**Hand-over after the visit to the starter-cabinet builder**

The customer builds cabinets that start large pumps and fans on weak supplies. He needs a three-phase starting autotransformer: dry, open, bolted inside the cabinet. It feeds the motor at reduced voltage during run-up and is then switched out. He will take 600 a year.

**Motor and duty**
- 115 kW, 380 V, 50 Hz, 230 A. With the rotor locked it draws six times that at full voltage.
- Two reduced voltages, 60% and 80%, each within 2%.
- A start usually takes 15 s, at worst 50 s. From 40 °C, the windings may not pass 130 °C in one start.
- If starts follow too closely, the unit must open the contactors' control circuit (250 V, 2 A) and close it again once cool.
- Prospective fault current is 10 kA, cut off by the cabinet's current-limiting fuses.

**Fit**
- Bay: 470 mm wide, 300 mm deep, 375 mm high.
- Rails below take four M10 bolts at 266 x 214 mm.
- Supply and star-point cables arrive at the front, motor cables at the rear, all with M8 lugs. The fitter changes the voltage by moving the motor cables.
- One earth cable with an M8 lug, and two control wires up to 2.5 mm².
- At most 120 kg, the limit of his lifting table. He also lifts with slings.

**Insulation**
- At least 5.5 mm clearance and 6.3 mm creepage, between phases and to earth. Test: 2.5 kV for one minute.
- The cabinet gives touch protection. The air is dry but dusty, and cools the unit without a fan.

**Money**
- Works cost up to 1,100 euros. Tooling for this product alone up to 10,000 euros.

# The design

## What a 50-second start asks

The windings are in star, so each sees 380/√3 = 219 V. The locked motor would draw 6 × 230 = 1,380 A at full voltage. On a tap of ratio k the motor takes k × 1,380 A and the supply gives k² × 1,380 A. The turns below the tap carry the difference.

| Section of each winding | Worst case | Current |
|---|---|---|
| 100 to 80% | start on the 80% tap | 876 A |
| 80 to 60% | start on the 60% tap | 495 A |
| 60% to star point | start on the 60% tap | 332 A |

In 50 s hardly any heat leaves, so the copper must store it. The other loads are the fault forces, the lift and the fitter's cables.

## Getting three phases into 470 mm

| Choice | Taken | Alternative | Why it loses |
|---|---|---|---|
| Core | one core, three limbs | three single-phase cores in a row | each needs about 65 + 30 + 65 mm of core and 25 mm of outer coil: 555 mm in all |
| Sheets | mitred strips | punched E and I sheets | dies this large would use up the tooling money, and the grain would lie across the flux in part of each E |
| Copper | three strip sizes | 60 mm² throughout | 86 × 60 = 5,160 mm² against 2,780 mm²; the row of coils grows to about 490 mm |
| Terminals | beside the upper frame | on top of it | 320 + 58 = 378 mm, over the 375 mm allowed |

## Core and turns

The limbs are 65 x 110 mm, of 0.35 mm grain-oriented steel. With 86 turns and 96% steel in the stack, the flux density is 219 / (4.44 × 50 × 86 × 0.00715 × 0.96) = 1.67 T. The lower yoke is also 65 mm high and the top yoke 80 mm.

All joints are 45° mitres, set over by 5 mm in alternate 2 mm packets so that they overlap. The top yoke stays separate and is laced in after the coils are on.

From the inside, the sections have 17.5, 17 and 51.5 turns. The taps are then 68.5/86 = 79.7% and 51.5/86 = 59.9%. The half turns bring supply and star ends out at the front and taps at the rear.

## Copper that stores the heat

The sections have 60, 34 and 22 mm² of covered strip, so each carries about 15 A/mm² in its worst start. The rise is at most 15.1² × 0.021 / 3.45 × 50 = 69 K, which takes 40 °C to about 109 °C.

Afterwards air must carry the heat off. Neighbouring coils stand 15 mm apart. Three 6 mm ducts in both facing sides would need 36 mm, so the ducts lie only at the front and rear, where each section bows over 6 mm sticks. Vents in the end boards let air in below.

Each winding stops 6 mm short of its former at both ends. Over the former's edge and across the gap to the limb, the creepage is 6 + 1 + 0.5 = 7.5 mm.

A 130 °C bimetal switch sits in each coil between the two inner sections. The three are in series, so any one opens the control circuit.

## A frame that makes no shorted turn

Folded 3 mm clamps grip both yokes. Four M8 cross studs pass outside the core. Six M5 studs go through the core at each yoke. A bare one could close a loop round part of the flux, so each has a glass-fibre tube and, at one end or both, an insulating washer. The tubes are 2 mm short, so the nuts still press a settled stack.

The lower M5 studs' nuts are sunk in 14 mm holes in the clamps' outer legs. Their 11 mm washers stay 1.5 mm clear of the steel.

Six 1 mm tie plates join the upper and lower clamps. Slings up to 30 mm wide go under the overhanging ends of the upper clamps. The 3 mm edges there, broken by only 0.25 mm, could cut a textile sling and drop the unit. A sling about 7 mm thick needs at least that much radius, so slotted 20 mm GRP rods cover these edges as saddles and give it 10 mm. Each of the four upright sling legs carries 1,000 / 4 = 250 N and presses the clamp's lip inwards with 210 N. That makes 210 × 14.5 = 3,045 N·mm on 32 × 3² / 6 = 48 mm³, or 63 MPa.

Lift and coil pressure together pull (1,000 + 6 × 670) / 6 = 840 N in each plate, or 18 MPa across its two stud holes.

## One press for coils and leads

The leads are the sections' own ends, which saves twelve joints. Six M6 studs under the upper clamps press disc springs, 670 N each, onto two cleats. The cleats press the leads onto boards, and the boards press the coils onto the lower clamps. The worst cleat spans 70 mm between leads: 670 × 70 / 4 = 11.7 N·m on 469 mm³, or 25 MPa.

The terminals are copper tube, flattened at one end and crimped cold at the other, so no heat reaches the enamel. Two sections share each tap terminal. At 80%, their 94 mm² fill 83% of its 12 mm bore.

## Making 600 a year without large dies

| Pieces | Material | Process | What it asks of the shape |
|---|---|---|---|
| Limbs, yokes | grain-oriented electrical steel | sheared, stud holes punched, stacked in a jig | straight strips, 45° cuts |
| Clamps, feet | mild steel S235 | laser, bend, zinc | one inside radius, holes clear of bends |
| Tie plates | galvanised steel DX51D | laser | flat |
| Spacers on the lower studs | mild steel S235 | tube sawn, zinc | plain ends |
| Core strap | copper ETP | laser, bend, tin | inside radius of one thickness |
| Windings | copper strip | wound, varnished | rounded corners |
| Formers, wraps | glass cloth and tape | wound | even wall |
| Blocks, sticks, margin strips, sling saddles | pultruded GRP | sawn, saddles slotted and their ends rounded | one section each |
| Stud tubes | filament-wound GRP | sawn | plain ends |
| Lead boards; end boards, barriers | GPO-3; G10 | routed | flat, rounded inner corners |
| Cleats; wedges | GPO-3; G10 | sawn, cleats drilled | plain bars |
| Liners | pressboard | steel-rule die | flat |
| Terminals | copper ETP | tube pressed and holed | gentle flare |
| Rating label | polyester film | laser | flat |

We buy the fasteners, insulating washers, disc springs, thermal switches, control terminal block, lugs, wire clip and silicone sleeving.

## Building it from the yoke up

1. Wind the coils. Crimp and sleeve the terminals, bury the switches, and wrap.
2. Stack the limbs and lower yoke. Fit tie plates, liners, lower clamps, feet, core strap and insulated studs.
3. Lay the blocks and end boards, lower the coils and drive the wedges.
4. Lace in the top yoke. Fit the upper liners, lead boards, switch wiring, cleats and barriers.
5. Lower the upper clamps, fit their studs, slide on the sling saddles and tighten the pressure nuts.
6. Mask the contact faces, varnish and bake. Retighten, fit the control block and test.

## Check against the brief

| Target | Verdict |
|---|---|
| 60% and 80% within 2% | met at no load: 227.6 V and 302.7 V, at most 0.5% off; in a 60% start, resistance alone drops 12,700 / (3 × 826) = 5.1 V on 131 V, so the loaded voltage must be worked out, and the turns changed if the 2% covers it |
| Windings up to 130 °C | met by calculation: about 109 °C |
| Opens on close starts, recloses | to be tested: the switches lag behind the copper, which gains about 1.6 K a second at 130 °C; if it overshoots too far, they must open sooner |
| 10 kA fault | to be tested with the chosen fuses, once the forces at their let-through current are worked out |
| Bay 470 x 300 x 375 mm | met in size: 420 x 266 x 336 mm; about 280 mm deep with cable bolts, but these reach about 151 mm behind the slots' midline, so we must ask where the rails lie in the bay |
| Rails | met: four 11 x 14 mm slots at 266 x 214 mm |
| Lugs and control wires | met in size: twelve 8.4 mm holes, an M8 earth stud, a two-pole block; the terminals still need a bracket against the fitter's pull |
| 120 kg | met by estimate: 102 kg |
| Slings | to be tested: saddles cover the clamps' edges, but slings that lean to a single hook must not slide off them, so the saddles need end stops or the lift a spreader beam |
| Clearance, creepage, 2.5 kV | to be tested; the tightest clearance I find is about 6 mm, at the tie plates and at the front cable bolts' nuts, only 0.5 mm over the limit, so the leads' tolerances must be added up |
| Cost and tooling | not shown: 1,100 and 10,000 euros must be checked by costing before release; sheared strips, folded sheet, sawn stock and graded copper serve them |

These weak spots stay open:
- The tube of the 80% terminal carries 1,099 A on 64 mm² and reaches about 135 °C after 50 s, which a test start must confirm. The cable there must bear that: ordinary PVC cable, rated for 70 °C, could soften and short-circuit, so the label and instructions call for 180 °C silicone cable at all terminals. The buyer has yet to be asked for it. The model shows the label without its print.
- Beside the stud holes the lower yoke is 56.5 mm high, so the flux density there rises to as much as 1.9 T. The no-load current must be calculated, and that yoke made higher if it is excessive.
- The star leads are single 22 mm² strips. A heavy cable can bend them, so it needs its own support. So can a fitter's 100 N: 100 × 35 / 7.9 mm³ = 440 MPa, far past soft copper's yield. The terminals need a bracket, which isn't in the model yet; the thicker leads need the same sum.
- The disc springs are compressed by only 0.9 mm, so the nuts must be retightened after baking. If the coils settle much in service, the stacks need more springs.
- The control wires have basic insulation only, which rules out a safety extra-low-voltage circuit.
- Varnish is the only seal against damp, and dust must be blown out of the ducts.

design.py (build123d, millimetres) builds the pieces and their assembly, and ends with product, the parts list, where each made piece names the folder of its shop programs. Its other words: bodies: what moves as one, the first standing still; joins: how the copies of a body hold; order: each copy with the way it comes from, and how far; yearly: how many are made in a year; spec: the ratings, loads, sizes and flows of such a product; harnesses: wires and cables with their ends, holds and runs, cut to length. Part 1 of 2:

FILE: design.py
"""Three-phase motor-starting autotransformer, 380 V, 115 kW, with taps at 60% and 80%."""
from math import pi, radians, tan

from build123d import *


VOLTS, AMPS, HZ = 380, 230, 50  # the motor's rating
START_AMPS = 6 * AMPS  # its locked-rotor current at full voltage
FRONT, REAR = SIDES = (-1, 1)

# Core
PITCH, STACK = 130, 110
LIMB = 65  # width of limbs and lower yoke, for 1.67 T
LIMB_X = (-PITCH, 0, PITCH)
CORE_L, YOKE_L = 2 * PITCH + LIMB, 346
YOKE_H = 80  # the top yoke's strip is wider, and its mitres run out past the limbs
CORE_Z, WINDOW_H = 4, 166
WINDOW_Z = CORE_Z + LIMB
YOKE_Z = WINDOW_Z + WINDOW_H
YOKE_TOP = YOKE_Z + YOKE_H
SHEET_T, PACKETS = 0.35, 55  # five or six sheets a packet, laid up to the stack's measure
LAP = 5  # all mitres are 45 degrees; those of every other packet are set over by this

# Frame
CLAMP_T, LINER_T = 3, 1
EDGE_BREAK = 0.25  # the clamps' cut edges are brushed before plating
TIE_T, TIE_W, TIE_L, TIE_Z = 1, 64, 300, 10
TIE_Y = STACK / 2 + TIE_T
WEB_Y = TIE_Y + LINER_T
TOP_Z, UPPER_L, UPPER_W, UPPER_H, LIP_H = 320, 420, 48, 44, 15  # lifting slings go under the overhanging ends
LOWER_L, LOWER_W, LOWER_H = 414, 28, 40
LOWER_WEB_H = 28
INSIDE_Y, FACE_Y, LIP_Y = WEB_Y + CLAMP_T, WEB_Y + LOWER_W, WEB_Y + UPPER_W
SADDLE_D, SADDLE_L, SADDLE_SLOT = 20, 32, 9  # they round the upper clamps' edges for slings up to 30 wide
STUD_X, STUD_L, STUD_INSET = 186, 145, 18
STUD_H = LOWER_H - STUD_INSET
LOWER_STUD_Z, UPPER_STUD_Z = CORE_Z + STUD_H, YOKE_TOP - STUD_INSET
STUD_SLEEVE_D, STUD_SLEEVE_WALL = 11.5, 1.7
SQUEEZE = 2  # tubes are this much short, so that the nuts still press a stack that has settled
YOKE_STUD_OFFSET, YOKE_STUD_L = 25, 176  # their nuts lie sunk in the lower clamps' outer legs
TOP_STUD_OFFSET, TOP_STUD_L = 12, 135  # they go in from the front, between the palms
CLINCH_D, CLINCH_H, CLINCH_HOLE, CLINCH_SHANK = 8.7, 2, 6.4, 0.9  # their self-clinching nuts M5
YOKE_STUD_X, TOP_STUD_X = ([x + s * offset for x in LIMB_X for s in SIDES] for offset in (YOKE_STUD_OFFSET, TOP_STUD_OFFSET))
YOKE_TUBE_D, YOKE_TUBE_WALL, YOKE_HOLE = 7.5, 1.2, 8.5
INSULATOR_D, INSULATOR_T = 11, 2
SPACER_D, SPACER_WALL, SPACER_L = 11, 1.5, 19.5
SPACER_HOLE = 14  # keeps the insulated studs' washers and nuts off the clamp, and takes a socket
FOOT_X, FOOT_T, FOOT_W, FOOT_L, FOOT_H = 133, 3, 30, 34, 32
SLOT_Y, SLOT_W, SLOT_L = 22, 11, 14  # for M10 bolts into the cabinet, with room for a socket 24 across
SCREW_Z = 18
EARTH_X, EARTH_L = PITCH / 2, 30  # weld stud M8; the cabinet's earth lug goes over the bond's own nut
BOND_Z, BOND_L = 295, 15  # press-in stud that earths the upper clamps; a socket reaches its nut under the lip
LUG_T, LUG_W, LUG_NECK, BARREL_D, BARREL_BORE, BARREL_L = 2, 13, 10, 8.5, 5.5, 20
STRAP_T, STRAP_W, STRAP_Y, STRAP_Z, STRAP_H = 0.5, 16, 50, 2, 25
CLEARANCE = {3: 3.4, 6: 6.6, 8: 9}

# Coils
END_BOARD_W, END_BOARD_L, END_BOARD_T, END_BOARD_R = 113, 196, 2, 11
VENT_X, VENT_Y, VENT_W, VENT_L = 27, 74, 20, 24
COIL_Z, COIL_H = WINDOW_Z + END_BOARD_T, 162
COIL_TOP = COIL_Z + COIL_H
MARGIN = 6  # former and wrap stand free at each end of the winding, for 7.5 of creepage
WINDING_Z, WINDING_H = COIL_Z + MARGIN, COIL_H - 2 * MARGIN
WINDING_TOP = WINDING_Z + WINDING_H
WEDGE_T, WEDGE_W = 1.5, 60  # picked from 1, 1.5 and 2 to fit
BORE_W, BORE_L, BORE_R, FORMER_T = LIMB + 1, 2 * (TIE_Y + WEDGE_T), 2, 1
FORMER_X, FORMER_Y, FORMER_R = BORE_W / 2 + FORMER_T, BORE_L / 2 + FORMER_T, BORE_R + FORMER_T
DUCT, STICK_W = 6, 20  # each section bows over a stick at the front and the rear
# In series from the inside, all wound the same way: 100 to 80%, 80 to 60%, 60% to 0
TURNS = (17.5, 17, 51.5)  # half turns lead from front to rear and back
HIGH_TAP, LOW_TAP = sum(TURNS[1:]) / sum(TURNS), TURNS[2] / sum(TURNS)
# Each section carries about 15 A/mm2 in a start: 50 s with the rotor locked take it from 40 to 110 C
STRIP_W, STRIP_T, STRANDS = (7.5, 7.5, 10.6), (2, 2.24, 2.12), (4, 2, 1)  # several strands lie two abreast
BUILDS = (8.6, 4.8, 9.1)  # 2, 2 and 4 layers with enamel and aramid paper, so that all ends are at the top
BUILD = sum(BUILDS)
DUCT_Y = [FORMER_Y + sum(BUILDS[:k]) + (k + 0.5) * DUCT for k in range(3)]
WINDING_X, WINDING_Y = FORMER_X + BUILD, 100
BOW_R, CORNER_R = 120, 40  # the outer layers belly out at the front and the rear
WRAP_T, TAPE_TURNS, SEAM_W, SEAM_DEPTH = 1, 22, 1, 0.1
BARRIER_X, BARRIER_T, BARRIER_H = 175, 3, 56
EAR_H, EAR_L, EAR_R, EAR_NOTCH, EAR_PLAY = 16, 10, 1.5, 5, 0.3  # its ears are halved into the clamps' webs

# Leads 100%, 80%, 60% and 0 are the sections' own ends: side, and the corners (x, y) of their way out
FRONT_X, REAR_X, STEM_Y = 31, 35, 67
LEADS = {"Line": (FRONT, [(FRONT_X, STEM_Y)]), "High tap": (REAR, [(REAR_X, 71.5)]),
         "Low tap": (REAR, [(-REAR_X, 80.5)]), "Star": (FRONT, [(-49, STEM_Y), (-FRONT_X, STEM_Y)])}  # each rises over its own section
KNEE_Y, LEAN = {FRONT: 103, REAR: 139}, {FRONT: 15, REAR: 0}  # bolts M8 x 25 stay clear of the clamps
BEND_R, HOOK_R = 9, 11
TAP_TWIST = 60  # the two stripped ends of a tap are twisted together for the crimp
# Terminals: copper tube, pressed flat at one end and crimped onto the lead at the other
TUBE_D, TUBE_WALL = {FRONT: 13, REAR: 15}, 1.5
TERMINAL_L, PALM_L, FLARE = {FRONT: 43, REAR: 58}, {FRONT: 17, REAR: 24}, 1.2
PALM_W = {s: pi * (TUBE_D[s] - TUBE_WALL) / 2 + TUBE_WALL for s in SIDES}
PALM_R, PALM_RUN_OUT, PALM_HOLE, PALM_END = 8, 0.2, 8.4, 8  # lug M8
BARE_L, BARE_D = 9, 16  # a sleeve is punched back round the bolt's seat; the fitter trims it for a wider cable lug
SLEEVE_T, NECK_T = 0.5, 1  # it shrinks thicker on the neck
LEAD_R = {s: TUBE_D[s] / 2 - TUBE_WALL for s in SIDES}
NECK_R = {s: LEAD_R[s] + NECK_T for s in SIDES}

# Coil and lead clamping: stud, nut, springs, cleat, leads, board, blocks, winding
BOARD_TOP, BOARD_L, BOARD_R = 241, 360, 12
BOARD_T = {FRONT: 5, REAR: BOARD_TOP - COIL_TOP}  # the rear one has no packing, and spans the margin blocks
BOARD_Z = {s: BOARD_TOP - BOARD_T[s] for s in SIDES}
BOARD_Y, BOARD_W = {FRONT: 61, REAR: 80}, {FRONT: 29, REAR: 26}
KNEE_Z = {s: BOARD_TOP + NECK_R[s] for s in SIDES}
NOTCH_W, NOTCH_R = 16, 2.5
CLEAT_L, CLEAT_W, CLEAT_T = 346, 20, 15
CLEAT_TOP = {s: KNEE_Z[s] + NECK_R[s] + CLEAT_T for s in SIDES}
PRESS_Y, PRESS_L, PRESS_HOLE = {FRONT: 71, REAR: 88}, 80, 7.5
SPRINGS_D, SPRINGS_BORE, SPRINGS_H = 12.5, 6.2, 3.1  # 4 high when free, 670 N as fitted
BLOCK_W, BLOCK_L, BLOCK_Y = 26, 30, 77
UPPER_BLOCK_L = 24
PACKING_W, PACKING_L, PACKING_X, PACKING_Y = 14, 12, 21, 85
LOWER_BLOCK_W, LOWER_BLOCK_T, LOWER_BLOCK_Y = 30, 20, 73

# Control circuit and label
TB_W, TB_D, TB_H, TB_Y, POLE_PITCH, ENTRY_Z = 21, 20, 16, 94, 11, 6
TB_SEAT, ENTRY_W, ENTRY_DEPTH = 12, 6, 3
# One switch a coil, between the line section (hot on the 80% tap) and the tap section (hot on the 60% tap)
SWITCH_W, SWITCH_T, SWITCH_H, SWITCH_X, SWITCH_Z = 8, DUCT, 20, -17, 190
LABEL_L, LABEL_W, LABEL_R, LABEL_T = 80, 61, 2, 0.2

# Wiring
CONTROL_WIRE, CONTROL_AMPS = "0.5 mm2 silicone 600 V black", 2
BOND_WIRE, CRANK_H = "16 mm2 silicone green-yellow", 32
PAIR_D, PAIR_PITCH = 4.4, 2  # two control wires in their silicone-glass sleeve
TAPE_Y = 94  # each switch's pair is taped to the lead rail, between pressure stud and 60% lead
LOOM_Y, LOOM_Z = PRESS_Y[REAR] + (CLEAT_W + PAIR_D) / 2, CLEAT_TOP[REAR] - 5  # on the rear cleat, clear above the tap leads
CLIP_X, CLIP_Z = -14, 309.5  # the wires rise behind the rear clamp's lip, left of the block
CLIP_BORE, CLIP_T, CLIP_W, CLIP_REACH = 4, 0.8, 8, 7.5  # their P-clip; its screw lies away from the 60% terminal

# Centre lines (y, z) of the folded pieces; each inside radius is one thickness
HALF = CLAMP_T / 2
UPPER_LINE = [(HALF, -UPPER_H), (HALF, -HALF), (UPPER_W - HALF, -HALF), (UPPER_W - HALF, -LIP_H)]
LOWER_LINE = [(HALF, LOWER_H - LOWER_WEB_H), (HALF, LOWER_H - HALF), (LOWER_W - HALF, LOWER_H - HALF), (LOWER_W - HALF, 0)]
FOOT_LINE = [(FOOT_T / 2, FOOT_H), (FOOT_T / 2, FOOT_T / 2), (FOOT_L, FOOT_T / 2)]
STRAP_REACH = FACE_Y - CLAMP_T - STRAP_T / 2 - STRAP_Y
STRAP_LINE = [(0, STRAP_H), (0, 0), (STRAP_REACH, 0), (STRAP_REACH, STRAP_H)]

ON_FLOOR = (Align.CENTER, Align.CENTER, Align.MIN)
HANGING = (Align.CENTER, Align.CENTER, Align.MAX)


def beside(side, x, y, z):
    """A place at the front or the rear, with the piece's +y pointing away from the core."""
    return Location((x, side * y, z), (0, 0, 90 - 90 * side))


def facing(side, x, y, z):
    """The same, with the piece's +z pointing away from the core."""
    return Location((x, side * y, z), (90, 90 + 90 * side, 0))


def terminal_seat(end):
    """The mouth of a terminal at the end of its lead's hook, with +z along it, about the coil's axis."""
    side, corners = LEADS[end]
    knee = Location((corners[-1][0], KNEE_Y[side], KNEE_Z[side]), (-LEAN[side], 0, 0))
    return beside(side, 0, 0, 0) * knee * Pos(Z=HOOK_R * tan(radians(90 - LEAN[side]) / 2))


def barrel_length(side):
    return TERMINAL_L[side] - PALM_L[side] - FLARE * TUBE_D[side]


def folded(line, t, width, broken=0):
    with BuildPart() as strip:
        with BuildSketch(Plane.YZ):
            with BuildLine():
                FilletPolyline(*line, radius=1.5 * t)
            trace(line_width=t)
        extrude(amount=width / 2, both=True)
        if broken:
            rim = [*strip.faces().filter_by(Axis.X), *[strip.faces().sort_by_distance((0, *line[k]))[0] for k in (0, -1)]]
            chamfer({edge for face in rim for edge in face.edges()}, broken)
    return strip.part


def bar(w, d, h):
    with BuildPart() as piece:
        Box(w, d, h, align=ON_FLOOR)
    return piece.part


def tube(d, wall, length):
    with BuildPart() as piece:
        Cylinder(d / 2, length, align=ON_FLOOR)
        Hole(d / 2 - wall)
    return piece.part


def laced(outline, holes=()):
    """A stack of sheared strips, whose outline depends on how far the packet's mitres are set over."""
    with BuildPart() as stack:
        for k, lap in enumerate((0, LAP)):
            with BuildSketch(*[Plane.XZ.offset(STACK * (n / PACKETS - 0.5)) for n in range(k, PACKETS, 2)]):
                Polygon(*dict.fromkeys(outline(lap)), align=None)
            extrude(amount=STACK / PACKETS)
        if holes:
            with Locations(Plane.XZ), Locations(holes):
                Hole(YOKE_HOLE / 2)
    return stack.part


def make_limb():  # the outermost yoke stud passes through its lower tip
    w, h = LIMB / 2, WINDOW_H
    return laced(lambda lap: [(-w, lap), (w, lap - LIMB), (w, h + LIMB - lap), (-w, h - lap)], [(YOKE_STUD_OFFSET, STUD_H - LIMB)])


def make_middle_limb():
    w, h = LIMB / 2, WINDOW_H
    return laced(lambda lap: [(-w, lap), (0, lap - w), (w, lap), (w, h - lap), (0, h + w - lap), (-w, h - lap)])


def yoke(length, h, holes):
    w, end, corner = LIMB / 2, length / 2, PITCH - LIMB / 2
    return laced(lambda lap: [(-end, h), (-end, end - corner - lap), (-corner - lap, 0), (lap - w, 0), (0, w - lap),
                              (w - lap, 0), (corner + lap, 0), (end, end - corner - lap), (end, h)], holes)


def make_top_yoke():
    return yoke(YOKE_L, YOKE_H, [(x, YOKE_H - STUD_INSET) for x in TOP_STUD_X])


def make_lower_yoke():
    with BuildPart() as stack:
        add(Location((0, 0, LIMB), (0, 180, 0)) * yoke(CORE_L, LIMB, [(x, LIMB - STUD_H) for x in YOKE_STUD_X[1:-1]]))
        with Locations((0, -STRAP_Y, STRAP_Z - CORE_Z)):  # two sheets part for the core strap
            Box(STRAP_W, STRAP_T, STRAP_H, align=ON_FLOOR, mode=Mode.SUBTRACT)
    return stack.part


def make_tie_plate():  # ties the upper clamps to the lower, for lifting and against the coils' pressure
    with BuildPart() as plate:
        with BuildSketch():
            RectangleRounded(TIE_W, TIE_L, 3, align=(Align.CENTER, Align.MIN))
            for offset, z in ((YOKE_STUD_OFFSET, LOWER_STUD_Z), (TOP_STUD_OFFSET, UPPER_STUD_Z)):
                with Locations([(s * offset, z - TIE_Z) for s in SIDES]):
                    Circle(YOKE_HOLE / 2, mode=Mode.SUBTRACT)
        extrude(amount=TIE_T)
    return plate.part


def upper_clamp(broken=EDGE_BREAK):
    with BuildPart() as clamp:
        add(folded(UPPER_LINE, CLAMP_T, UPPER_L, broken))
        with Locations(Plane.XZ), Locations([(x, UPPER_STUD_Z - TOP_Z) for x in (-STUD_X, STUD_X)]):
            Hole(CLEARANCE[8] / 2)
        with Locations([(s * BARRIER_X, HALF, -UPPER_H) for s in SIDES]):  # for the barriers' ears
            Box(BARRIER_T + 2 * EAR_PLAY, CLAMP_T, EAR_NOTCH, align=ON_FLOOR, mode=Mode.SUBTRACT)
    return clamp.part


def make_front_clamp(broken=EDGE_BREAK):
    with BuildPart() as clamp:
        add(upper_clamp(broken))
        with Locations(Plane.XZ), Locations([(x, UPPER_STUD_Z - TOP_Z) for x in TOP_STUD_X]):
            Hole(YOKE_HOLE / 2)
    return clamp.part


def make_rear_clamp():
    with BuildPart() as clamp:
        add(upper_clamp())
        with Locations((0, TB_Y - WEB_Y)):
            Hole(3 / 2)  # tapped M3 for the terminal block
        with Locations(Plane.XZ):
            with Locations([(x, UPPER_STUD_Z - TOP_Z) for x in TOP_STUD_X]):
                Hole(CLINCH_HOLE / 2)
            with Locations((EARTH_X, BOND_Z - TOP_Z)):
                Hole(6 / 2, CLAMP_T)  # for the bonding stud
        with Locations(Plane.XZ.offset(-UPPER_W)), Locations((CLIP_X + CLIP_REACH, CLIP_Z - TOP_Z)):
            Hole(3 / 2, CLAMP_T)  # tapped M3 for the wire clip
    return clamp.part


def make_lower_clamp(broken=EDGE_BREAK):
    with BuildPart() as clamp:
        add(folded(LOWER_LINE, CLAMP_T, LOWER_L, broken))
        with Locations(Plane.XZ):
            with Locations([(x, STUD_H) for x in YOKE_STUD_X]):
                Hole(YOKE_HOLE / 2, CLAMP_T)
            with Locations([(x, STUD_H) for x in (-STUD_X, STUD_X)]):
                Hole(CLEARANCE[8] / 2, CLAMP_T)
        with BuildSketch(Plane.XZ.offset(-LOWER_W)):
            with Locations([(x, STUD_H) for x in YOKE_STUD_X]):
                Circle(SPACER_HOLE / 2)
            with Locations((0, SCREW_Z - CORE_Z)):
                Circle(CLEARANCE[6] / 2)
                with GridLocations(2 * FOOT_X, 0, 2, 1):
                    Circle(CLEARANCE[8] / 2)
        extrude(amount=CLAMP_T, mode=Mode.SUBTRACT)
    return clamp.part


def make_foot():
    with BuildPart() as foot:
        add(folded(FOOT_LINE, FOOT_T, FOOT_W))
        with Locations(Plane.XZ), Locations((0, SCREW_Z)):
            Hole(CLEARANCE[8] / 2)
        with BuildSketch(), Locations((0, SLOT_Y)):
            SlotOverall(SLOT_L, SLOT_W, rotation=90)
        extrude(amount=FOOT_T, mode=Mode.SUBTRACT)
    return foot.part


def make_core_strap():  # earths the core at one point, tucked between two sheets that are scraped bare
    with BuildPart() as strap:
        add(folded(STRAP_LINE, STRAP_T, STRAP_W))
        with BuildSketch(Plane.XZ.offset(-STRAP_REACH)), Locations((0, SCREW_Z - STRAP_Z)):
            Circle(CLEARANCE[6] / 2)
        extrude(amount=STRAP_T, both=True, mode=Mode.SUBTRACT)
    return strap.part


def liner(length, h, holes):
    with BuildPart() as piece:
        with BuildSketch():
            Rectangle(length, h, align=(Align.CENTER, Align.MIN))
            with Locations(holes):
                Circle(YOKE_HOLE / 2, mode=Mode.SUBTRACT)
        extrude(amount=LINER_T)
    return piece.part


def make_upper_liner():  # also the barrier between yoke and leads
    return liner(YOKE_L, YOKE_H, [(x, YOKE_H - STUD_INSET) for x in TOP_STUD_X])


def make_lower_liner():
    return liner(CORE_L, LOWER_H, [(x, STUD_H) for x in YOKE_STUD_X])


def make_stud_sleeve():
    return tube(STUD_SLEEVE_D, STUD_SLEEVE_WALL, 2 * WEB_Y - SQUEEZE)


def make_yoke_tube():  # keeps a stud off sheets and clamps, where it would be a shorted turn
    return tube(YOKE_TUBE_D, YOKE_TUBE_WALL, 2 * (INSIDE_Y + SPACER_L) - SQUEEZE)


def make_top_tube():  # the same in the top yoke
    return tube(YOKE_TUBE_D, YOKE_TUBE_WALL, WEB_Y + INSIDE_Y - SQUEEZE)


def make_insulating_washer():
    return tube(INSULATOR_D, (INSULATOR_D - WASHER[5][0]) / 2, INSULATOR_T)


def make_spacer():  # goes in through the lower clamp's outer leg and bears on its web
    return tube(SPACER_D, SPACER_WALL, SPACER_L)


def make_sling_saddle():
    """A slotted rod that slides onto an upper clamp's edge from the end; the edge bears on the slot's floor."""
    with BuildPart() as saddle:
        with Locations((0, 0, SADDLE_SLOT - SADDLE_D / 2)):
            Cylinder(SADDLE_D / 2, SADDLE_L, rotation=(0, 90, 0))
        fillet(saddle.edges().filter_by(GeomType.CIRCLE), 1)
        Box(2 * SADDLE_L, CLAMP_T, SADDLE_D, align=ON_FLOOR, mode=Mode.SUBTRACT)
    return saddle.part


def coil_plan(build=0, ducts=0):
    """The outline over so much winding: tight at the sides, and rounder at the ends with each duct."""
    rise = build + ducts * DUCT
    return RectangleRounded(2 * (FORMER_X + build), 2 * (FORMER_Y + rise), FORMER_R + rise, mode=Mode.PRIVATE)


def bowed_plan(cover=0):
    with BuildSketch() as plan:
        Rectangle(2 * (WINDING_X + cover), 2 * BOW_R)
        for side in SIDES:
            with Locations((0, side * (BOW_R - WINDING_Y))):
                Circle(BOW_R + cover, mode=Mode.INTERSECT)
        fillet(plan.vertices(), CORNER_R + cover)
    return plan.sketch


def ring(outer, inner, h):
    with BuildPart() as piece:
        with BuildSketch():
            add(outer)
            add(inner, mode=Mode.SUBTRACT)
        extrude(amount=h)
    return piece.part


def make_former():
    return ring(coil_plan(), coil_plan(-FORMER_T), COIL_H)


def lead(end, cover=0, half=0):
    """A section's strands fold up out of the top turn, cross the board and hook up into the terminal."""
    side, corners = LEADS[end]
    turn, r, mouth = beside(side, 0, 0, 0), LEAD_R[side] + cover, Plane(terminal_seat(end)).offset(1)
    places = [turn * Pos(*corners[0], WINDING_TOP), *[turn * Pos(x, y, KNEE_Z[side]) for x, y in corners],
              turn * Pos(corners[-1][0], KNEE_Y[side], KNEE_Z[side]), mouth.location]
    with BuildPart() as bundle:
        with BuildLine() as way:
            FilletPolyline(*[place.position for place in places], radius=[BEND_R] * len(corners) + [HOOK_R])
        with BuildSketch(places[0]):
            Circle(r)
            if half:  # a tap is two ends side by side: -1 the inner section's, 1 the outer's
                with Locations((0, -half * r)):
                    Rectangle(3 * r, 2 * r, mode=Mode.SUBTRACT)
        sweep(path=way.wire())
        tip, stripped = bundle.faces().filter_by(mouth).sort_by(Axis.Z)[-1], barrel_length(side) - 1
        if half:
            add(Solid.extrude_linear_with_rotation(tip, mouth.origin, mouth.z_dir * stripped, TAP_TWIST))
        else:
            extrude(tip, stripped)
    return bundle.part


def winding(k, start, finish):
    """A section with its two ends."""
    outer = bowed_plan() if finish == "Star" else coil_plan(sum(BUILDS[:k + 1]), k + 1)
    layers = ring(outer, coil_plan(sum(BUILDS[:k]), k + 1), WINDING_H)
    ends = [lead(end, half=half if "tap" in end else 0) for end, half in ((start, 1), (finish, -1))]
    with BuildPart() as section:
        add(layers)
        with Locations((0, 0, -WINDING_Z)):
            add(ends)
    return section.part


def make_line_winding():
    return winding(0, "Line", "High tap")


def make_tap_winding():
    return winding(1, "High tap", "Low tap")


def make_common_winding():
    return winding(2, "Low tap", "Star")


def make_wrap():
    outer, seam, inner, pitch = bowed_plan(WRAP_T), bowed_plan(WRAP_T - SEAM_DEPTH), bowed_plan(), COIL_H / TAPE_TURNS
    with BuildPart() as turn:
        loft([seam, Pos(Z=SEAM_W / 2) * outer, Pos(Z=pitch - SEAM_W / 2) * outer, Pos(Z=pitch) * seam], ruled=True)
    with BuildPart() as wrap:
        with Locations([(0, 0, k * pitch) for k in range(TAPE_TURNS)]):
            add(turn.part)
        extrude(inner, amount=COIL_H, mode=Mode.SUBTRACT)
    return wrap.part


def make_duct_stick():
    return bar(STICK_W, DUCT, WINDING_H)


def make_margin_strip():  # carries the winding's ends
    return bar(BUILD, MARGIN, STACK)


def make_margin_block():  # lies across all three sections and their sticks, above and below
    return bar(BLOCK_W, MARGIN, BLOCK_L)


def make_wedge():
    with BuildPart() as wedge:
        with BuildSketch(Plane.YZ):
            Polygon((0, 0), (WEDGE_T, WEDGE_T), (WEDGE_T, COIL_H), (0, COIL_H), align=(Align.CENTER, Align.MIN))
        extrude(amount=WEDGE_W / 2, both=True)
    return wedge.part


def make_lower_block():
    return bar(LOWER_BLOCK_W, LOWER_BLOCK_T, LIMB - LOWER_H)


def make_upper_block():
    return bar(BLOCK_W, UPPER_BLOCK_L, BOARD_Z[FRONT] - COIL_TOP)


def make_front_block():  # packs the lead bar up from the outer two sections, beside each lead
    return bar(PACKING_W, PACKING_L, BOARD_Z[FRONT] - WINDING_TOP)


def board(side):
    """Carries six leads, clear above the ducts; its notches pass their stems and first bends."""
    stems = [corners[0] for s, corners in LEADS.values() if s == side]
    with BuildPart() as piece:
        with BuildSketch() as plan:
            Rectangle(BOARD_L, BOARD_W[side], align=(Align.CENTER, Align.MIN))
            fillet(plan.vertices().group_by(Axis.Y)[-1], BOARD_R)
            for x, y in stems:
                with Locations((x, y - BOARD_Y[side] - NOTCH_W / 2)), GridLocations(PITCH, 0, 3, 1):
                    RectangleRounded(NOTCH_W, 2 * NOTCH_W, NOTCH_R, mode=Mode.SUBTRACT)
            with Locations([(x, PRESS_Y[side] - BOARD_Y[side]) for x in LIMB_X]):
                Circle(PRESS_HOLE / 2, mode=Mode.SUBTRACT)
        extrude(amount=BOARD_T[side])
    return piece.part


def make_lead_bar():
    return board(FRONT)


def make_lead_rail():
    return board(REAR)


def make_cleat():
    with BuildPart() as cleat:
        Box(CLEAT_L, CLEAT_W, CLEAT_T, align=ON_FLOOR)
        with GridLocations(PITCH, 0, 3, 1):
            Hole(PRESS_HOLE / 2)
    return cleat.part


def make_barrier():
    """Stands on the coil; the upper clamps come down over its ears and shut it in."""
    ear_z, slot = TOP_Z - UPPER_H + EAR_NOTCH - 2 * EAR_PLAY - COIL_TOP, INSIDE_Y + EAR_PLAY - STACK / 2
    with BuildPart() as barrier:
        with BuildSketch() as plan:
            Rectangle(STACK, BARRIER_H, align=(Align.CENTER, Align.MIN))
            with Locations((0, ear_z)):
                Rectangle(STACK + 2 * EAR_L, EAR_H)
                with GridLocations(STACK + slot, 0, 2, 1):
                    Rectangle(slot, EAR_H, align=(Align.CENTER, Align.MIN), mode=Mode.SUBTRACT)
            fillet(plan.vertices(), EAR_R)
        extrude(amount=BARRIER_T)
    return barrier.part


def make_end_board():
    with BuildPart() as board:
        with BuildSketch():
            RectangleRounded(END_BOARD_W, END_BOARD_L, END_BOARD_R)
            RectangleRounded(BORE_W, BORE_L, BORE_R, mode=Mode.SUBTRACT)
            with GridLocations(2 * VENT_X, 2 * VENT_Y, 2, 2):
                RectangleRounded(VENT_W, VENT_L, 5, mode=Mode.SUBTRACT)  # air enters the ducts here
        extrude(amount=END_BOARD_T)
    return board.part


def flattened(side, length, cover=0):
    """The outside of a terminal's tube, from its round mouth through the flare to the palm; cover grows or shrinks it."""
    d, w = TUBE_D[side] + 2 * cover, PALM_W[side] + 2 * cover
    t, palm_z = max(2 * (TUBE_WALL + cover), 0.1), TERMINAL_L[side] - PALM_L[side]
    with BuildPart() as body:
        with BuildSketch(Plane.XY.offset(barrel_length(side))) as barrel:
            RectangleRounded(d, d, d / 2 - 0.02)
        with BuildSketch(Plane.XY.offset(palm_z)) as palm:
            RectangleRounded(w, t, t / 5)
        loft()
        extrude(barrel.sketch, amount=-barrel_length(side))
        if length > palm_z:
            extrude(palm.sketch, amount=length - palm_z)
    return body.part


def terminal(side):
    length = TERMINAL_L[side]
    outside, hollow = flattened(side, length), flattened(side, length - PALM_L[side], -TUBE_WALL)
    with BuildPart() as piece:
        add(outside)
        add(hollow, mode=Mode.SUBTRACT)
        with BuildSketch(Plane.XZ):
            RectangleRounded(PALM_W[side] + 2 * PALM_RUN_OUT, 2 * length, PALM_R)
            with Locations((0, length - PALM_END)):
                Circle(PALM_HOLE / 2, mode=Mode.SUBTRACT)
        extrude(amount=TUBE_D[side], both=True, mode=Mode.INTERSECT)
    return piece.part


def make_front_terminal():
    return terminal(FRONT)


def make_rear_terminal():
    return terminal(REAR)


def make_lead_sleeve(end):
    """Shrunk over lead and terminal, from the winding to the palm."""
    side, seat = LEADS[end][0], terminal_seat(end)
    outside = [lead(end, NECK_T), seat * flattened(side, TERMINAL_L[side] - BARE_L, SLEEVE_T)]
    inside = [lead(end), seat * flattened(side, TERMINAL_L[side])]
    with BuildPart() as sleeve:
        add(outside)
        with Locations(seat):
            Cone(LEAD_R[side] + SLEEVE_T, TUBE_D[side] / 2 + SLEEVE_T, 2 * TUBE_WALL, align=HANGING)
            with Locations((0, 0, TERMINAL_L[side] - PALM_END)):
                Cylinder(BARE_D / 2, TUBE_D[side], rotation=(90, 0, 0), mode=Mode.SUBTRACT)
        add(inside, mode=Mode.SUBTRACT)
    return sleeve.part


def make_label():
    """Its print, not drawn here, gives the ratings and calls for 180 C silicone cable at all terminals."""
    with BuildPart() as label:
        with BuildSketch():
            RectangleRounded(LABEL_L, LABEL_W, LABEL_R)
        extrude(amount=LABEL_T)
    return label.part


def make_terminal_block():
    with BuildPart() as block:
        with BuildSketch():
            RectangleRounded(TB_W, TB_D, 1.5)
            with GridLocations(0, TB_D, 1, 2):
                Rectangle(1.5, 10, mode=Mode.SUBTRACT)  # creepage slots between the poles
        extrude(amount=TB_H)
        with Locations((0, 0, TB_H)):
            Box(TB_W, 3, 1, align=HANGING, mode=Mode.SUBTRACT)
            CounterBoreHole(CLEARANCE[3] / 2, 3.2, TB_H - TB_SEAT)
            with GridLocations(POLE_PITCH, POLE_PITCH, 2, 2):
                Hole(2.5, 5)  # wells of the clamping screws
                Box(4.5, 0.8, 6, align=HANGING, mode=Mode.SUBTRACT)
        with Locations((0, 0, ENTRY_Z)), GridLocations(POLE_PITCH, TB_D, 2, 2):
            Box(ENTRY_W, 2 * ENTRY_DEPTH, ENTRY_W, mode=Mode.SUBTRACT)  # wire entries
    return block.part


def make_thermal_switch():
    return bar(SWITCH_W, SWITCH_T, SWITCH_H)


def make_wire_clip():  # takes the pull off the block's screws, and keeps the wires off the lip's edge
    with BuildPart() as clip:
        with BuildSketch(Plane.XZ):
            Rectangle(CLIP_REACH + CLIP_W / 2, 2 * CLIP_T, align=(Align.MAX, Align.MIN))
            with Locations((0, CLIP_BORE / 2 + CLIP_T)):
                Circle(CLIP_BORE / 2 + CLIP_T)
                Circle(CLIP_BORE / 2, mode=Mode.SUBTRACT)
        extrude(amount=CLIP_W / 2, both=True)
        with Locations((-CLIP_REACH, 0)):
            Hole(CLEARANCE[3] / 2)
    return clip.part


def make_bonding_lug(m):  # lug M6 or M8 for 16 mm2
    barrel = tube(BARREL_D, (BARREL_D - BARREL_BORE) / 2, BARREL_L)
    with BuildPart() as lug:
        with BuildSketch():
            with Locations((0, -LUG_NECK / 2)):
                SlotCenterToCenter(LUG_NECK, LUG_W, rotation=90)
            Circle(WASHER[m][0] / 2, mode=Mode.SUBTRACT)
        extrude(amount=LUG_T)
        add(Location((0, -LUG_NECK, (BARREL_D + LUG_T) / 2), (90, 0, 0)) * barrel)
    return lug.part


NUT = {5: (8, 4.7), 6: (10, 5.2), 8: (13, 6.8)}  # ISO 4032: flats, height
# DIN 6796 conical spring washers keep the nuts tight on the humming core; drawn flat
WASHER = {5: (5.3, 11, 1.2), 6: (6.4, 14, 1.5), 8: (8.4, 18, 2)}  # bore, outside, thickness
BUTTON = {6: (10.5, 3.3, 4), 8: (14, 4.4, 5)}  # ISO 7380: head, height, key
W5, W6, W8 = (WASHER[m][2] for m in (5, 6, 8))


def make_nut(m):
    flats, h = NUT[m]
    with BuildPart() as nut:
        with BuildSketch():
            RegularPolygon(flats / 2, 6, major_radius=False)
        extrude(amount=h)
        Hole(m / 2)
    return nut.part


def make_washer(m):
    bore, d, t = WASHER[m]
    return tube(d, (d - bore) / 2, t)


def make_rod(m, length):
    with BuildPart() as rod:
        Cylinder(m / 2, length, align=HANGING)
    return rod.part


def make_bonding_stud():
    with BuildPart() as stud:
        Cylinder(6 / 2, BOND_L, align=ON_FLOOR)
    return stud.part


def make_clinch_nut():
    with BuildPart() as nut:
        Cylinder(CLINCH_D / 2, CLINCH_H, align=ON_FLOOR)
        Cylinder(CLINCH_HOLE / 2, CLINCH_SHANK, align=HANGING)
        Hole(5 / 2)
    return nut.part


def make_disc_springs():
    return tube(SPRINGS_D, (SPRINGS_D - SPRINGS_BORE) / 2, SPRINGS_H)


def make_button_screw(m, length):
    d, h, key = BUTTON[m]
    with BuildPart() as screw:
        Cylinder(d / 2, h, align=ON_FLOOR)
        fillet(screw.edges().sort_by(Axis.Z)[-1], 0.85 * h)
        with BuildSketch(Plane.XY.offset(h)):
            RegularPolygon(key / 2, 6, major_radius=False)
        extrude(amount=-0.6 * h, mode=Mode.SUBTRACT)
        add(make_rod(m, length))
    return screw.part


def make_pan_screw(length):
    with BuildPart() as screw:
        Cylinder(2.8, 2.4, align=ON_FLOOR)
        fillet(screw.edges().sort_by(Axis.Z)[-1], 1.2)
        with Locations((0, 0, 2.4)), PolarLocations(0, 2, angular_range=180):
            Box(3, 0.7, 1.4, align=HANGING, mode=Mode.SUBTRACT)
        add(make_rod(3, length))
    return screw.part

if __name__ == "__main__":
    limb, tie_plate, lower_clamp, foot, spacer = make_limb(), make_tie_plate(), make_lower_clamp(), make_foot(), make_spacer()
    upper_liner, lower_liner, barrier = make_upper_liner(), make_lower_liner(), make_barrier()
    stud_sleeve, yoke_tube, top_tube = make_stud_sleeve(), make_yoke_tube(), make_top_tube()
    former, wrap, wedge, switch = make_former(), make_wrap(), make_wedge(), make_thermal_switch()
    duct_stick, cleat, springs = make_duct_stick(), make_cleat(), make_disc_springs()
    margin_strip, margin_block = make_margin_strip(), make_margin_block()
    end_board, insulator, saddle = make_end_board(), make_insulating_washer(), make_sling_saddle()
    lower_block, upper_block, front_block = make_lower_block(), make_upper_block(), make_front_block()
    windings = [make_line_winding(), make_tap_winding(), make_common_winding()]
    front_terminal, rear_terminal = make_front_terminal(), make_rear_terminal()
    sleeves = {end: make_lead_sleeve(end) for end in LEADS}
    nut, washer = {m: make_nut(m) for m in NUT}, {m: make_washer(m) for m in WASHER}
    cross_stud, yoke_stud, top_stud = make_rod(8, STUD_L), make_rod(5, YOKE_STUD_L), make_rod(5, TOP_STUD_L)
    foot_screw, clinch_nut, pressure_stud = make_button_screw(8, 16), make_clinch_nut(), make_rod(6, PRESS_L)

    studs = [(x, z) for z in (LOWER_STUD_Z, UPPER_STUD_Z) for x in (-STUD_X, STUD_X)]
    stud_seats = [facing(s, x, INSIDE_Y, z) for x, z in studs for s in SIDES]
    yoke_seats = [*[facing(s, x, INSIDE_Y + SPACER_L, LOWER_STUD_Z) for s in SIDES for x in YOKE_STUD_X],
                 *[facing(FRONT, x, INSIDE_Y, UPPER_STUD_Z) for x in TOP_STUD_X]]
    cleat_seats = [beside(s, x, PRESS_Y[s], CLEAT_TOP[s]) for s in SIDES for x in LIMB_X]
    feet = [(s, x) for s in SIDES for x in (-FOOT_X, FOOT_X)]
    margins = [(x, s, z + MARGIN / 2) for x in LIMB_X for z in (COIL_Z, WINDING_TOP) for s in SIDES]
    leg_y = FACE_Y - CLAMP_T
    strap_seat = facing(REAR, 0, STRAP_T - leg_y, SCREW_Z)
    saddle_edges = [(WEB_Y + HALF, TOP_Z - UPPER_H), (LIP_Y - HALF, TOP_Z - LIP_H)]
    saddle_seats = [Location((end * (UPPER_L - SADDLE_L) / 2, s * y, z)) for end in SIDES for s in SIDES for y, z in saddle_edges]
    bond_seat, earth_seat = facing(REAR, EARTH_X, INSIDE_Y, BOND_Z), facing(REAR, EARTH_X, FACE_Y, SCREW_Z)

    assembly = Compound(children=[
        Location((0, 0, CORE_Z)) * make_lower_yoke(),  # Lower yoke-1
        *[beside(s, s * PITCH, 0, WINDOW_Z) * limb for s in SIDES],  # Limb
        Location((0, 0, WINDOW_Z)) * make_middle_limb(),  # Middle limb-1
        Location((0, 0, YOKE_Z)) * make_top_yoke(),  # Top yoke-1
        *[facing(s, x, STACK / 2, TIE_Z) * tie_plate for s in SIDES for x in LIMB_X],  # Tie plate
        *[facing(s, 0, TIE_Y, CORE_Z) * lower_liner for s in SIDES],  # Lower liner
        *[facing(s, 0, TIE_Y, YOKE_Z) * upper_liner for s in SIDES],  # Upper liner
        *[beside(s, 0, WEB_Y, CORE_Z) * lower_clamp for s in SIDES],  # Lower clamp
        beside(FRONT, 0, WEB_Y, TOP_Z) * make_front_clamp(),  # Front clamp-1
        beside(REAR, 0, WEB_Y, TOP_Z) * make_rear_clamp(),  # Rear clamp-1
        *[facing(FRONT, x, STUD_L / 2, z) * cross_stud for x, z in studs],  # Cross stud
        *[facing(FRONT, x, -WEB_Y, z) * stud_sleeve for x, z in studs[2:]],  # Stud sleeve
        *[seat * washer[8] for seat in stud_seats],  # Washer M8
        *[seat * Pos(Z=W8) * nut[8] for seat in stud_seats],  # Nut M8
        *[facing(FRONT, x, YOKE_STUD_L / 2, LOWER_STUD_Z) * yoke_stud for x in YOKE_STUD_X],  # Yoke stud
        *[facing(FRONT, x, SQUEEZE / 2 - INSIDE_Y - SPACER_L, LOWER_STUD_Z) * yoke_tube for x in YOKE_STUD_X],  # Yoke tube
        *[facing(FRONT, x, TOP_STUD_L / 2 + CLINCH_H, UPPER_STUD_Z) * top_stud for x in TOP_STUD_X],  # Top stud
        *[facing(REAR, x, INSIDE_Y, UPPER_STUD_Z) * clinch_nut for x in TOP_STUD_X],  # Clinch nut
        *[facing(FRONT, x, -WEB_Y, UPPER_STUD_Z) * top_tube for x in TOP_STUD_X],  # Top tube
        *[facing(s, x, INSIDE_Y, LOWER_STUD_Z) * spacer for s in SIDES for x in YOKE_STUD_X],  # Spacer
        *[seat * insulator for seat in yoke_seats],  # Insulating washer
        *[seat * Pos(Z=INSULATOR_T) * washer[5] for seat in yoke_seats],  # Washer M5
        *[seat * Pos(Z=INSULATOR_T + W5) * nut[5] for seat in yoke_seats],  # Nut M5
        *[beside(s, x, FACE_Y, 0) * foot for s, x in feet],  # Foot
        *[facing(s, x, FACE_Y + FOOT_T, SCREW_Z) * washer[8] for s, x in feet],  # Washer M8
        *[facing(s, x, FACE_Y + FOOT_T + W8, SCREW_Z) * foot_screw for s, x in feet],  # Foot screw
        *[facing(-s, x, -leg_y, SCREW_Z) * nut[8] for s, x in feet],  # Nut M8
        beside(FRONT, 0, STRAP_Y, STRAP_Z) * make_core_strap(),  # Core strap-1
        facing(FRONT, 0, FACE_Y, SCREW_Z) * make_button_screw(6, 16),  # Strap screw-1
        earth_seat * Rot(X=180) * make_rod(8, EARTH_L),  # Earth stud-1
        earth_seat * Rot(Z=180) * make_bonding_lug(8),  # Bonding lug M8-1
        earth_seat * Pos(Z=LUG_T) * washer[8],  # Washer M8-13
        earth_seat * Pos(Z=LUG_T + W8) * nut[8],  # Nut M8-13
        *[beside(FRONT, x, PRESS_Y[FRONT], TOP_Z - CLAMP_T) * pressure_stud for x in LIMB_X],  # Front pressure stud
        *[beside(REAR, x, PRESS_Y[REAR], TOP_Z - CLAMP_T) * pressure_stud for x in LIMB_X],  # Rear pressure stud
        *[seat * springs for seat in cleat_seats],  # Disc springs
        *[seat * Pos(Z=SPRINGS_H) * nut[6] for seat in cleat_seats],  # Nut M6
        strap_seat * washer[6],  # Washer M6-1
        strap_seat * Pos(Z=W6) * nut[6],  # Nut M6-7
        bond_seat * Pos(Z=-CLAMP_T) * make_bonding_stud(),  # Bonding stud-1
        bond_seat * make_bonding_lug(6),  # Bonding lug M6-1
        bond_seat * Pos(Z=LUG_T) * washer[6],  # Washer M6-2
        bond_seat * Pos(Z=LUG_T + W6) * nut[6],  # Nut M6-8
        *[beside(s, x, LOWER_BLOCK_Y, CORE_Z + LOWER_H) * lower_block for s in SIDES for x in LIMB_X],  # Lower block
        *[Location((x, 0, WINDOW_Z)) * end_board for x in LIMB_X],  # End board
        *[Location((x, 0, COIL_Z)) * former for x in LIMB_X],  # Former
        *[beside(s, x, TIE_Y + WEDGE_T / 2, COIL_Z) * wedge for x in LIMB_X for s in SIDES],  # Wedge
        *[Location((x, 0, WINDING_Z)) * windings[0] for x in LIMB_X],  # Line winding
        *[Location((x, 0, WINDING_Z)) * windings[1] for x in LIMB_X],  # Tap winding
        *[Location((x, 0, WINDING_Z)) * windings[2] for x in LIMB_X],  # Common winding
        *[beside(s, x, y, WINDING_Z) * duct_stick for x in LIMB_X for y in DUCT_Y for s in SIDES],  # Duct stick
        *[facing(FRONT, x + s * (WINDING_X - BUILD / 2), -STACK / 2, z) * margin_strip for x, s, z in margins],  # Margin strip
        *[facing(s, x, BLOCK_Y - BLOCK_L / 2, z) * margin_block for x, s, z in margins],  # Margin block
        *[Location((x, 0, COIL_Z)) * wrap for x in LIMB_X],  # Wrap
        *[Pos(X=x) * terminal_seat(end) * front_terminal for x in LIMB_X for end in ("Line", "Star")],  # Front terminal
        *[Pos(X=x) * terminal_seat(end) * rear_terminal for x in LIMB_X for end in ("High tap", "Low tap")],  # Rear terminal
        *[Pos(X=x) * sleeves["Line"] for x in LIMB_X],  # Line sleeve
        *[Pos(X=x) * sleeves["High tap"] for x in LIMB_X],  # High tap sleeve
        *[Pos(X=x) * sleeves["Low tap"] for x in LIMB_X],  # Low tap sleeve
        *[Pos(X=x) * sleeves["Star"] for x in LIMB_X],  # Star sleeve
        *[beside(FRONT, x + s * PACKING_X, PACKING_Y, WINDING_TOP) * front_block for x in LIMB_X for s in SIDES],  # Front block
        *[beside(FRONT, x, BLOCK_Y, COIL_TOP) * upper_block for x in LIMB_X],  # Upper block
        beside(FRONT, 0, BOARD_Y[FRONT], BOARD_Z[FRONT]) * make_lead_bar(),  # Lead bar-1
        beside(REAR, 0, BOARD_Y[REAR], BOARD_Z[REAR]) * make_lead_rail(),  # Lead rail-1
        *[beside(s, 0, PRESS_Y[s], KNEE_Z[s] + NECK_R[s]) * cleat for s in SIDES],  # Cleat
        *[Location(Plane.YZ.offset(s * BARRIER_X - BARRIER_T / 2)) * Pos(Y=COIL_TOP) * barrier for s in SIDES],  # Barrier
        *[Location((x + SWITCH_X, DUCT_Y[1], SWITCH_Z)) * switch for x in LIMB_X],  # Thermal switch
        *[seat * saddle for seat in saddle_seats],  # Sling saddle
        Location((0, TB_Y, TOP_Z)) * make_terminal_block(),  # Terminal block-1
        Location((0, TB_Y, TOP_Z + TB_SEAT)) * make_pan_screw(16),  # Block screw-1
        facing(REAR, CLIP_X, LIP_Y, CLIP_Z) * make_wire_clip(),  # Wire clip-1
        facing(REAR, CLIP_X + CLIP_REACH, LIP_Y + 2 * CLIP_T, CLIP_Z) * make_pan_screw(6),  # Clip screw-1
        Location((0, 0, YOKE_TOP)) * make_label(),  # Label-1
    ])


UP, DOWN, FORWARD, REARWARD, RIGHT = [0, 0, 1], [0, 0, -1], [0, -1, 0], [0, 1, 0], [1, 0, 0]
WINDINGS = ("Line winding", "Tap winding", "Common winding")
LIMBS = ["Limb-1", "Middle limb-1", "Limb-2"]
RED, YELLOW, OCHRE, TAN = "#c8232e plastic", "#cdb414 plastic", "#d2a441 plastic", "#c9b092 plastic"
GREY, SLATE, ENAMEL = "#9a968c plastic", "#39424f plastic", "#8c1a22 plastic"
CORE_STEEL = "grain-oriented electrical steel"
FASTENERS = {"Cross stud": f"ROD M8x{STUD_L}", "Yoke stud": f"ROD M5x{YOKE_STUD_L}", "Top stud": f"ROD M5x{TOP_STUD_L}",
             "Foot screw": "ISO7380 M8x16", "Strap screw": "ISO7380 M6x16", "Block screw": "ISO7045 M3x16",
             "Clip screw": "ISO7045 M3x6", "Clinch nut": "CLINCH M5", "Bonding stud": f"STUD M6x{BOND_L}",
             **{f"Nut M{m}": f"ISO4032 M{m}" for m in NUT}}
WELD_STUDS = {"Front pressure stud": (6, 1, PRESS_L), "Rear pressure stud": (6, 1, PRESS_L), "Earth stud": (8, 1.25, EARTH_L)}


def copies(name, count, lot=1):
    """The names in one lot of so many copies."""
    return [f"{name}-{(lot - 1) * count + n}" for n in range(1, count + 1)]


def put(names, way, travel):
    return {"put": names, "from": way, "travel": travel}


def made(name, material, finish):
    return {name: {"folder": name.lower().replace(" ", "_"), "material": material, "finish": finish}}


def terminals(n):
    (line, star), taps = copies("Front terminal", 2, n), copies("Rear terminal", 2, n)
    return dict(zip(LEADS, (line, *taps, star)))


def coil_joins(n):
    # The ends are stripped of enamel, pressed round and crimped cold; offcuts of the strip fill up the barrels of the thinner ones
    sections, plates = [f"{name}-{n}" for name in WINDINGS], [f"Tie plate-{n}", f"Tie plate-{n + 3}"]
    packing = copies("Margin strip", 4, n) + copies("Margin block", 4, n) + copies("Front block", 2, n)
    return [
        *[[name, section, "crimp"] for k, section in enumerate(sections) for name in list(terminals(n).values())[k:k + 2]],
        *[[stick, sections[k // 2], "glue"] for k, stick in enumerate(copies("Duct stick", 6, n))],
        *[[part, sections[2], "glue"] for part in packing + [f"Wrap-{n}"]],
        *[[f"Thermal switch-{n}", section, "glue"] for section in sections[:2]],
        *[[part, f"Former-{n}", "glue"] for part in copies("Wedge", 2, n) + [sections[0], f"End board-{n}"]],
        *[[wedge, plate, "glue"] for wedge, plate in zip(copies("Wedge", 2, n), plates)],
        *[[part, LIMBS[n - 1], "glue"] for part in plates + ["Lower yoke-1", "Top yoke-1"]],
    ]


def side_joins(n, name, board, blocks):
    return [
        *[[part, f"Lower clamp-{n}", "glue"] for part in copies("Lower block", 3, n) + [f"Lower liner-{n}"]],
        *[[plate, f"{level} liner-{n}", "glue"] for plate in copies("Tie plate", 3, n) for level in ("Lower", "Upper")],
        [f"Upper liner-{n}", f"{name} clamp-1", "glue"], *[[block, board, "glue"] for block in blocks],
        *[[saddle, f"{name} clamp-1", "glue"] for saddle in copies("Sling saddle", 2, n) + copies("Sling saddle", 2, n + 2)],
        *[[stud, f"{name} clamp-1", "weld"] for stud in copies(f"{name} pressure stud", 3)],  # stud welds, before plating
    ]


def coil_steps(n):
    steps = [{"put": [f"Former-{n}"]}]
    for k, section in enumerate(WINDINGS):
        steps += [put(copies("Duct stick", 2, 3 * n - 2 + k), DOWN, 160), {"put": [f"{section}-{n}"], "in_place": "wound"}]
    for end, name in terminals(n).items():
        steps += [put([name], list(Plane(terminal_seat(end)).z_dir), 20), {"put": [f"{end} sleeve-{n}"], "along": name}]
    return {"group": f"coil {n}", "steps": [
        *steps, put([f"Thermal switch-{n}"], UP, 160), put(copies("Front block", 2, n), FORWARD, 50),
        *[put(copies("Margin strip", 2, lot) + copies("Margin block", 2, lot), way, 20) for lot, way in ((2 * n - 1, DOWN), (2 * n, UP))],
        {"put": [f"Wrap-{n}"], "in_place": "wound"}]}


def from_below(names, side, lift):
    """Into a lower clamp's channel, and onto a screw in its outer leg."""
    return {"put": names, "path": [[0, -side * lift, 0], [STRAP_W, 0, 0], [0, 0, -40]]}


def base_steps(n, *earth):
    out = [0, SIDES[n - 1], 0]
    return {"group": f"base {n}", "steps": [
        {"put": [f"Lower clamp-{n}"]}, *earth, put(copies("Foot", 2, n), out, 20), put(copies("Washer M8", 2, 4 + n), out, 20),
        put(copies("Foot screw", 2, n), out, 30), from_below(copies("Nut M8", 2, 4 + n), SIDES[n - 1], 10)]}


def clamp_steps(n, name, *bond):
    return {"group": f"{name} clamp", "steps": [
        {"put": [f"{name} clamp-1"]}, put(copies(f"{name} pressure stud", 3), DOWN, 50), *bond,
        put(copies("Nut M6", 3, n), DOWN, 50), put(copies("Disc springs", 3, n), DOWN, 50)]}


def stud_nuts(stud):
    """Washers and nuts go in through the clamps' open ends."""
    end = -40 if stud % 2 else 40
    return [{"put": [copies(part, 2, stud)[k]], "path": [[0, 13 * side, 0], [end, 0, 0]]}
            for part in ("Washer M8", "Nut M8") for k, side in enumerate(SIDES)]


def thermal_loop():
    """The three switches' own leads, in series: over the lead rail, along the rear cleat and up to the block's rear entries."""
    left, middle, right = switch_x = [x + SWITCH_X for x in LIMB_X]
    ends = {
        **{f"switch{n}": {"on": f"Thermal switch-{n}", "by": "lead", "at": [x, DUCT_Y[1], SWITCH_Z + SWITCH_H], "out": UP,
                          "row": RIGHT, "pitch": PAIR_PITCH} for n, x in enumerate(switch_x, 1)},
        # Butt crimps under silicone shrink sleeving, made before the cleat goes on
        **{f"splice{n}": {"by": "splice", "at": [(x + middle) / 2, LOOM_Y, LOOM_Z], "along": RIGHT} for n, x in enumerate((left, right), 1)},
        **{f"pole{n}": {"on": "Terminal block-1", "by": "ferrule", "at": [s * POLE_PITCH / 2, TB_Y + TB_D / 2 - ENTRY_DEPTH, TOP_Z + ENTRY_Z],
                        "out": REARWARD, "after": "Block screw-1"} for n, s in enumerate(SIDES, 1)}}
    holds = {  # glass-cloth tape (180 C) and ETFE ties (170 C) bear the varnish oven and the leads' heat
        **{f"tape{n}": {"by": "tape", "on": "Lead rail-1", "at": [x, TAPE_Y, BOARD_TOP + PAIR_D / 2], "along": REARWARD}
           for n, x in enumerate(switch_x, 1)},
        **{f"tie{n}": {"tie": "Cleat-2", "at": [middle + k * PITCH / 4, LOOM_Y, LOOM_Z], "along": RIGHT, "after": "Cleat-2"}
           for n, k in enumerate((-3, -1, 1, 3), 1)},
        "branch": {"at": [middle, LOOM_Y, LOOM_Z], "along": UP},
        "clip": {"by": "Wire clip-1", "at": [CLIP_X, LIP_Y + CLIP_T + CLIP_BORE / 2, CLIP_Z], "along": UP, "after": "Clip screw-1"}}
    sleeved = [*[[f"switch{n}", 53, f"tape{n}"] for n in (1, 2, 3)], ["tape2", 28, "branch", 46, "clip"],
               ["tape1", 52, [left, LIP_Y, LOOM_Z - PAIR_D], "tie1"], ["tape3", 52, [right, LIP_Y, LOOM_Z - PAIR_D], "tie4"]]
    plain = [["tie1", 33, "splice1", 33, "tie2", 33, "branch"], ["tie4", 33, "splice2", 33, "tie3", 33, "branch"],
             ["clip", 28, "pole1"], ["clip", 33, "pole2"]]
    links = [("TH1", "switch1.1", "pole1.1"), ("TH12", "switch1.2", "splice1.1"), ("TH12", "switch2.1", "splice1.1"),
             ("TH23", "switch2.2", "splice2.1"), ("TH23", "switch3.1", "splice2.1"), ("TH2", "switch3.2", "pole2.1")]
    return {"name": "Thermal loop", "after": "Lead rail-1", "ends": ends, "holds": holds,
            "runs": [{"via": via, "cover": "sleeve"} for via in sleeved] + plain,
            "wires": [[*link, CONTROL_WIRE, CONTROL_AMPS] for link in links]}


def earth_bond():
    """Crimped on the bench and bolted to the rear clamp; it comes down with that, inside the lead rail and between two coils."""
    lift, mouth = (BARREL_D + LUG_T) / 2, LUG_NECK + BARREL_L
    ends = {"upper": {"on": "Bonding stud-1", "drawn": "Bonding lug M6-1", "by": "ring M6",
                      "at": [EARTH_X, INSIDE_Y + lift, BOND_Z - mouth], "out": DOWN},
            "lower": {"on": "Earth stud-1", "drawn": "Bonding lug M8-1", "by": "ring M8",
                      "at": [EARTH_X, FACE_Y + lift, SCREW_Z + mouth], "out": UP, "after": "Bonding lug M8-1"}}
    # The slack that takes the lower lug over its stud's end is dressed into a crank, clear of rail and wraps
    crank = [[EARTH_X, INSIDE_Y + lift, BOARD_TOP], [EARTH_X, FACE_Y + lift, BOARD_TOP - CRANK_H]]
    return {"name": "Earth bond", "after": "@Rear clamp", "ends": ends, "runs": [{"via": ["upper", 225, *crank, "lower"], "dressed": True}],
            "wires": [["PE", "upper.1", "lower.1", BOND_WIRE]]}


def lug_mates(n):
    """Each palm takes a cable lug and an M8 x 25 bolt on its outer face."""
    faces = [Plane(Pos(X=LIMB_X[n - 1]) * terminal_seat(end) * Pos(0, TUBE_WALL, TERMINAL_L[side] - PALM_END))
             for end, (side, _) in LEADS.items()]
    return [[name, "lug M8", list(face.origin), list(face.y_dir)] for name, face in zip(terminals(n).values(), faces)]


product = {
    "name": "Three-phase motor-starting autotransformer",
    "yearly": 600,
    "pieces": {
        **made("Lower yoke", CORE_STEEL, "#23262e paint"), **made("Limb", CORE_STEEL, "steel"),
        **made("Middle limb", CORE_STEEL, "steel"), **made("Top yoke", CORE_STEEL, "#4c5c7c paint"),
        **made("Tie plate", "galvanised steel DX51D", "zinc steel"),
        **made("Front clamp", "mild steel S235", "zinc steel"), **made("Rear clamp", "mild steel S235", "zinc steel"),
        **made("Lower clamp", "mild steel S235", "zinc steel"), **made("Foot", "mild steel S235", "zinc steel"),
        **made("Spacer", "mild steel S235", "zinc steel"), **made("Core strap", "copper ETP", "tin"),
        **made("Upper liner", "pressboard", SLATE), **made("Lower liner", "pressboard", SLATE),
        **made("Stud sleeve", "filament-wound GRP", RED), **made("Yoke tube", "filament-wound GRP", RED),
        **made("Top tube", "filament-wound GRP", RED),
        **made("Former", "insulation winding", OCHRE), **made("Wrap", "insulation winding", RED),
        **made("Line winding", "copper winding", ENAMEL), **made("Tap winding", "copper winding", ENAMEL),
        **made("Common winding", "copper winding", ENAMEL), **made("Duct stick", "pultruded GRP", GREY),
        **made("Margin block", "pultruded GRP", TAN), **made("Margin strip", "pultruded GRP", RED),
        **made("Lower block", "pultruded GRP", GREY), **made("Upper block", "pultruded GRP", GREY),
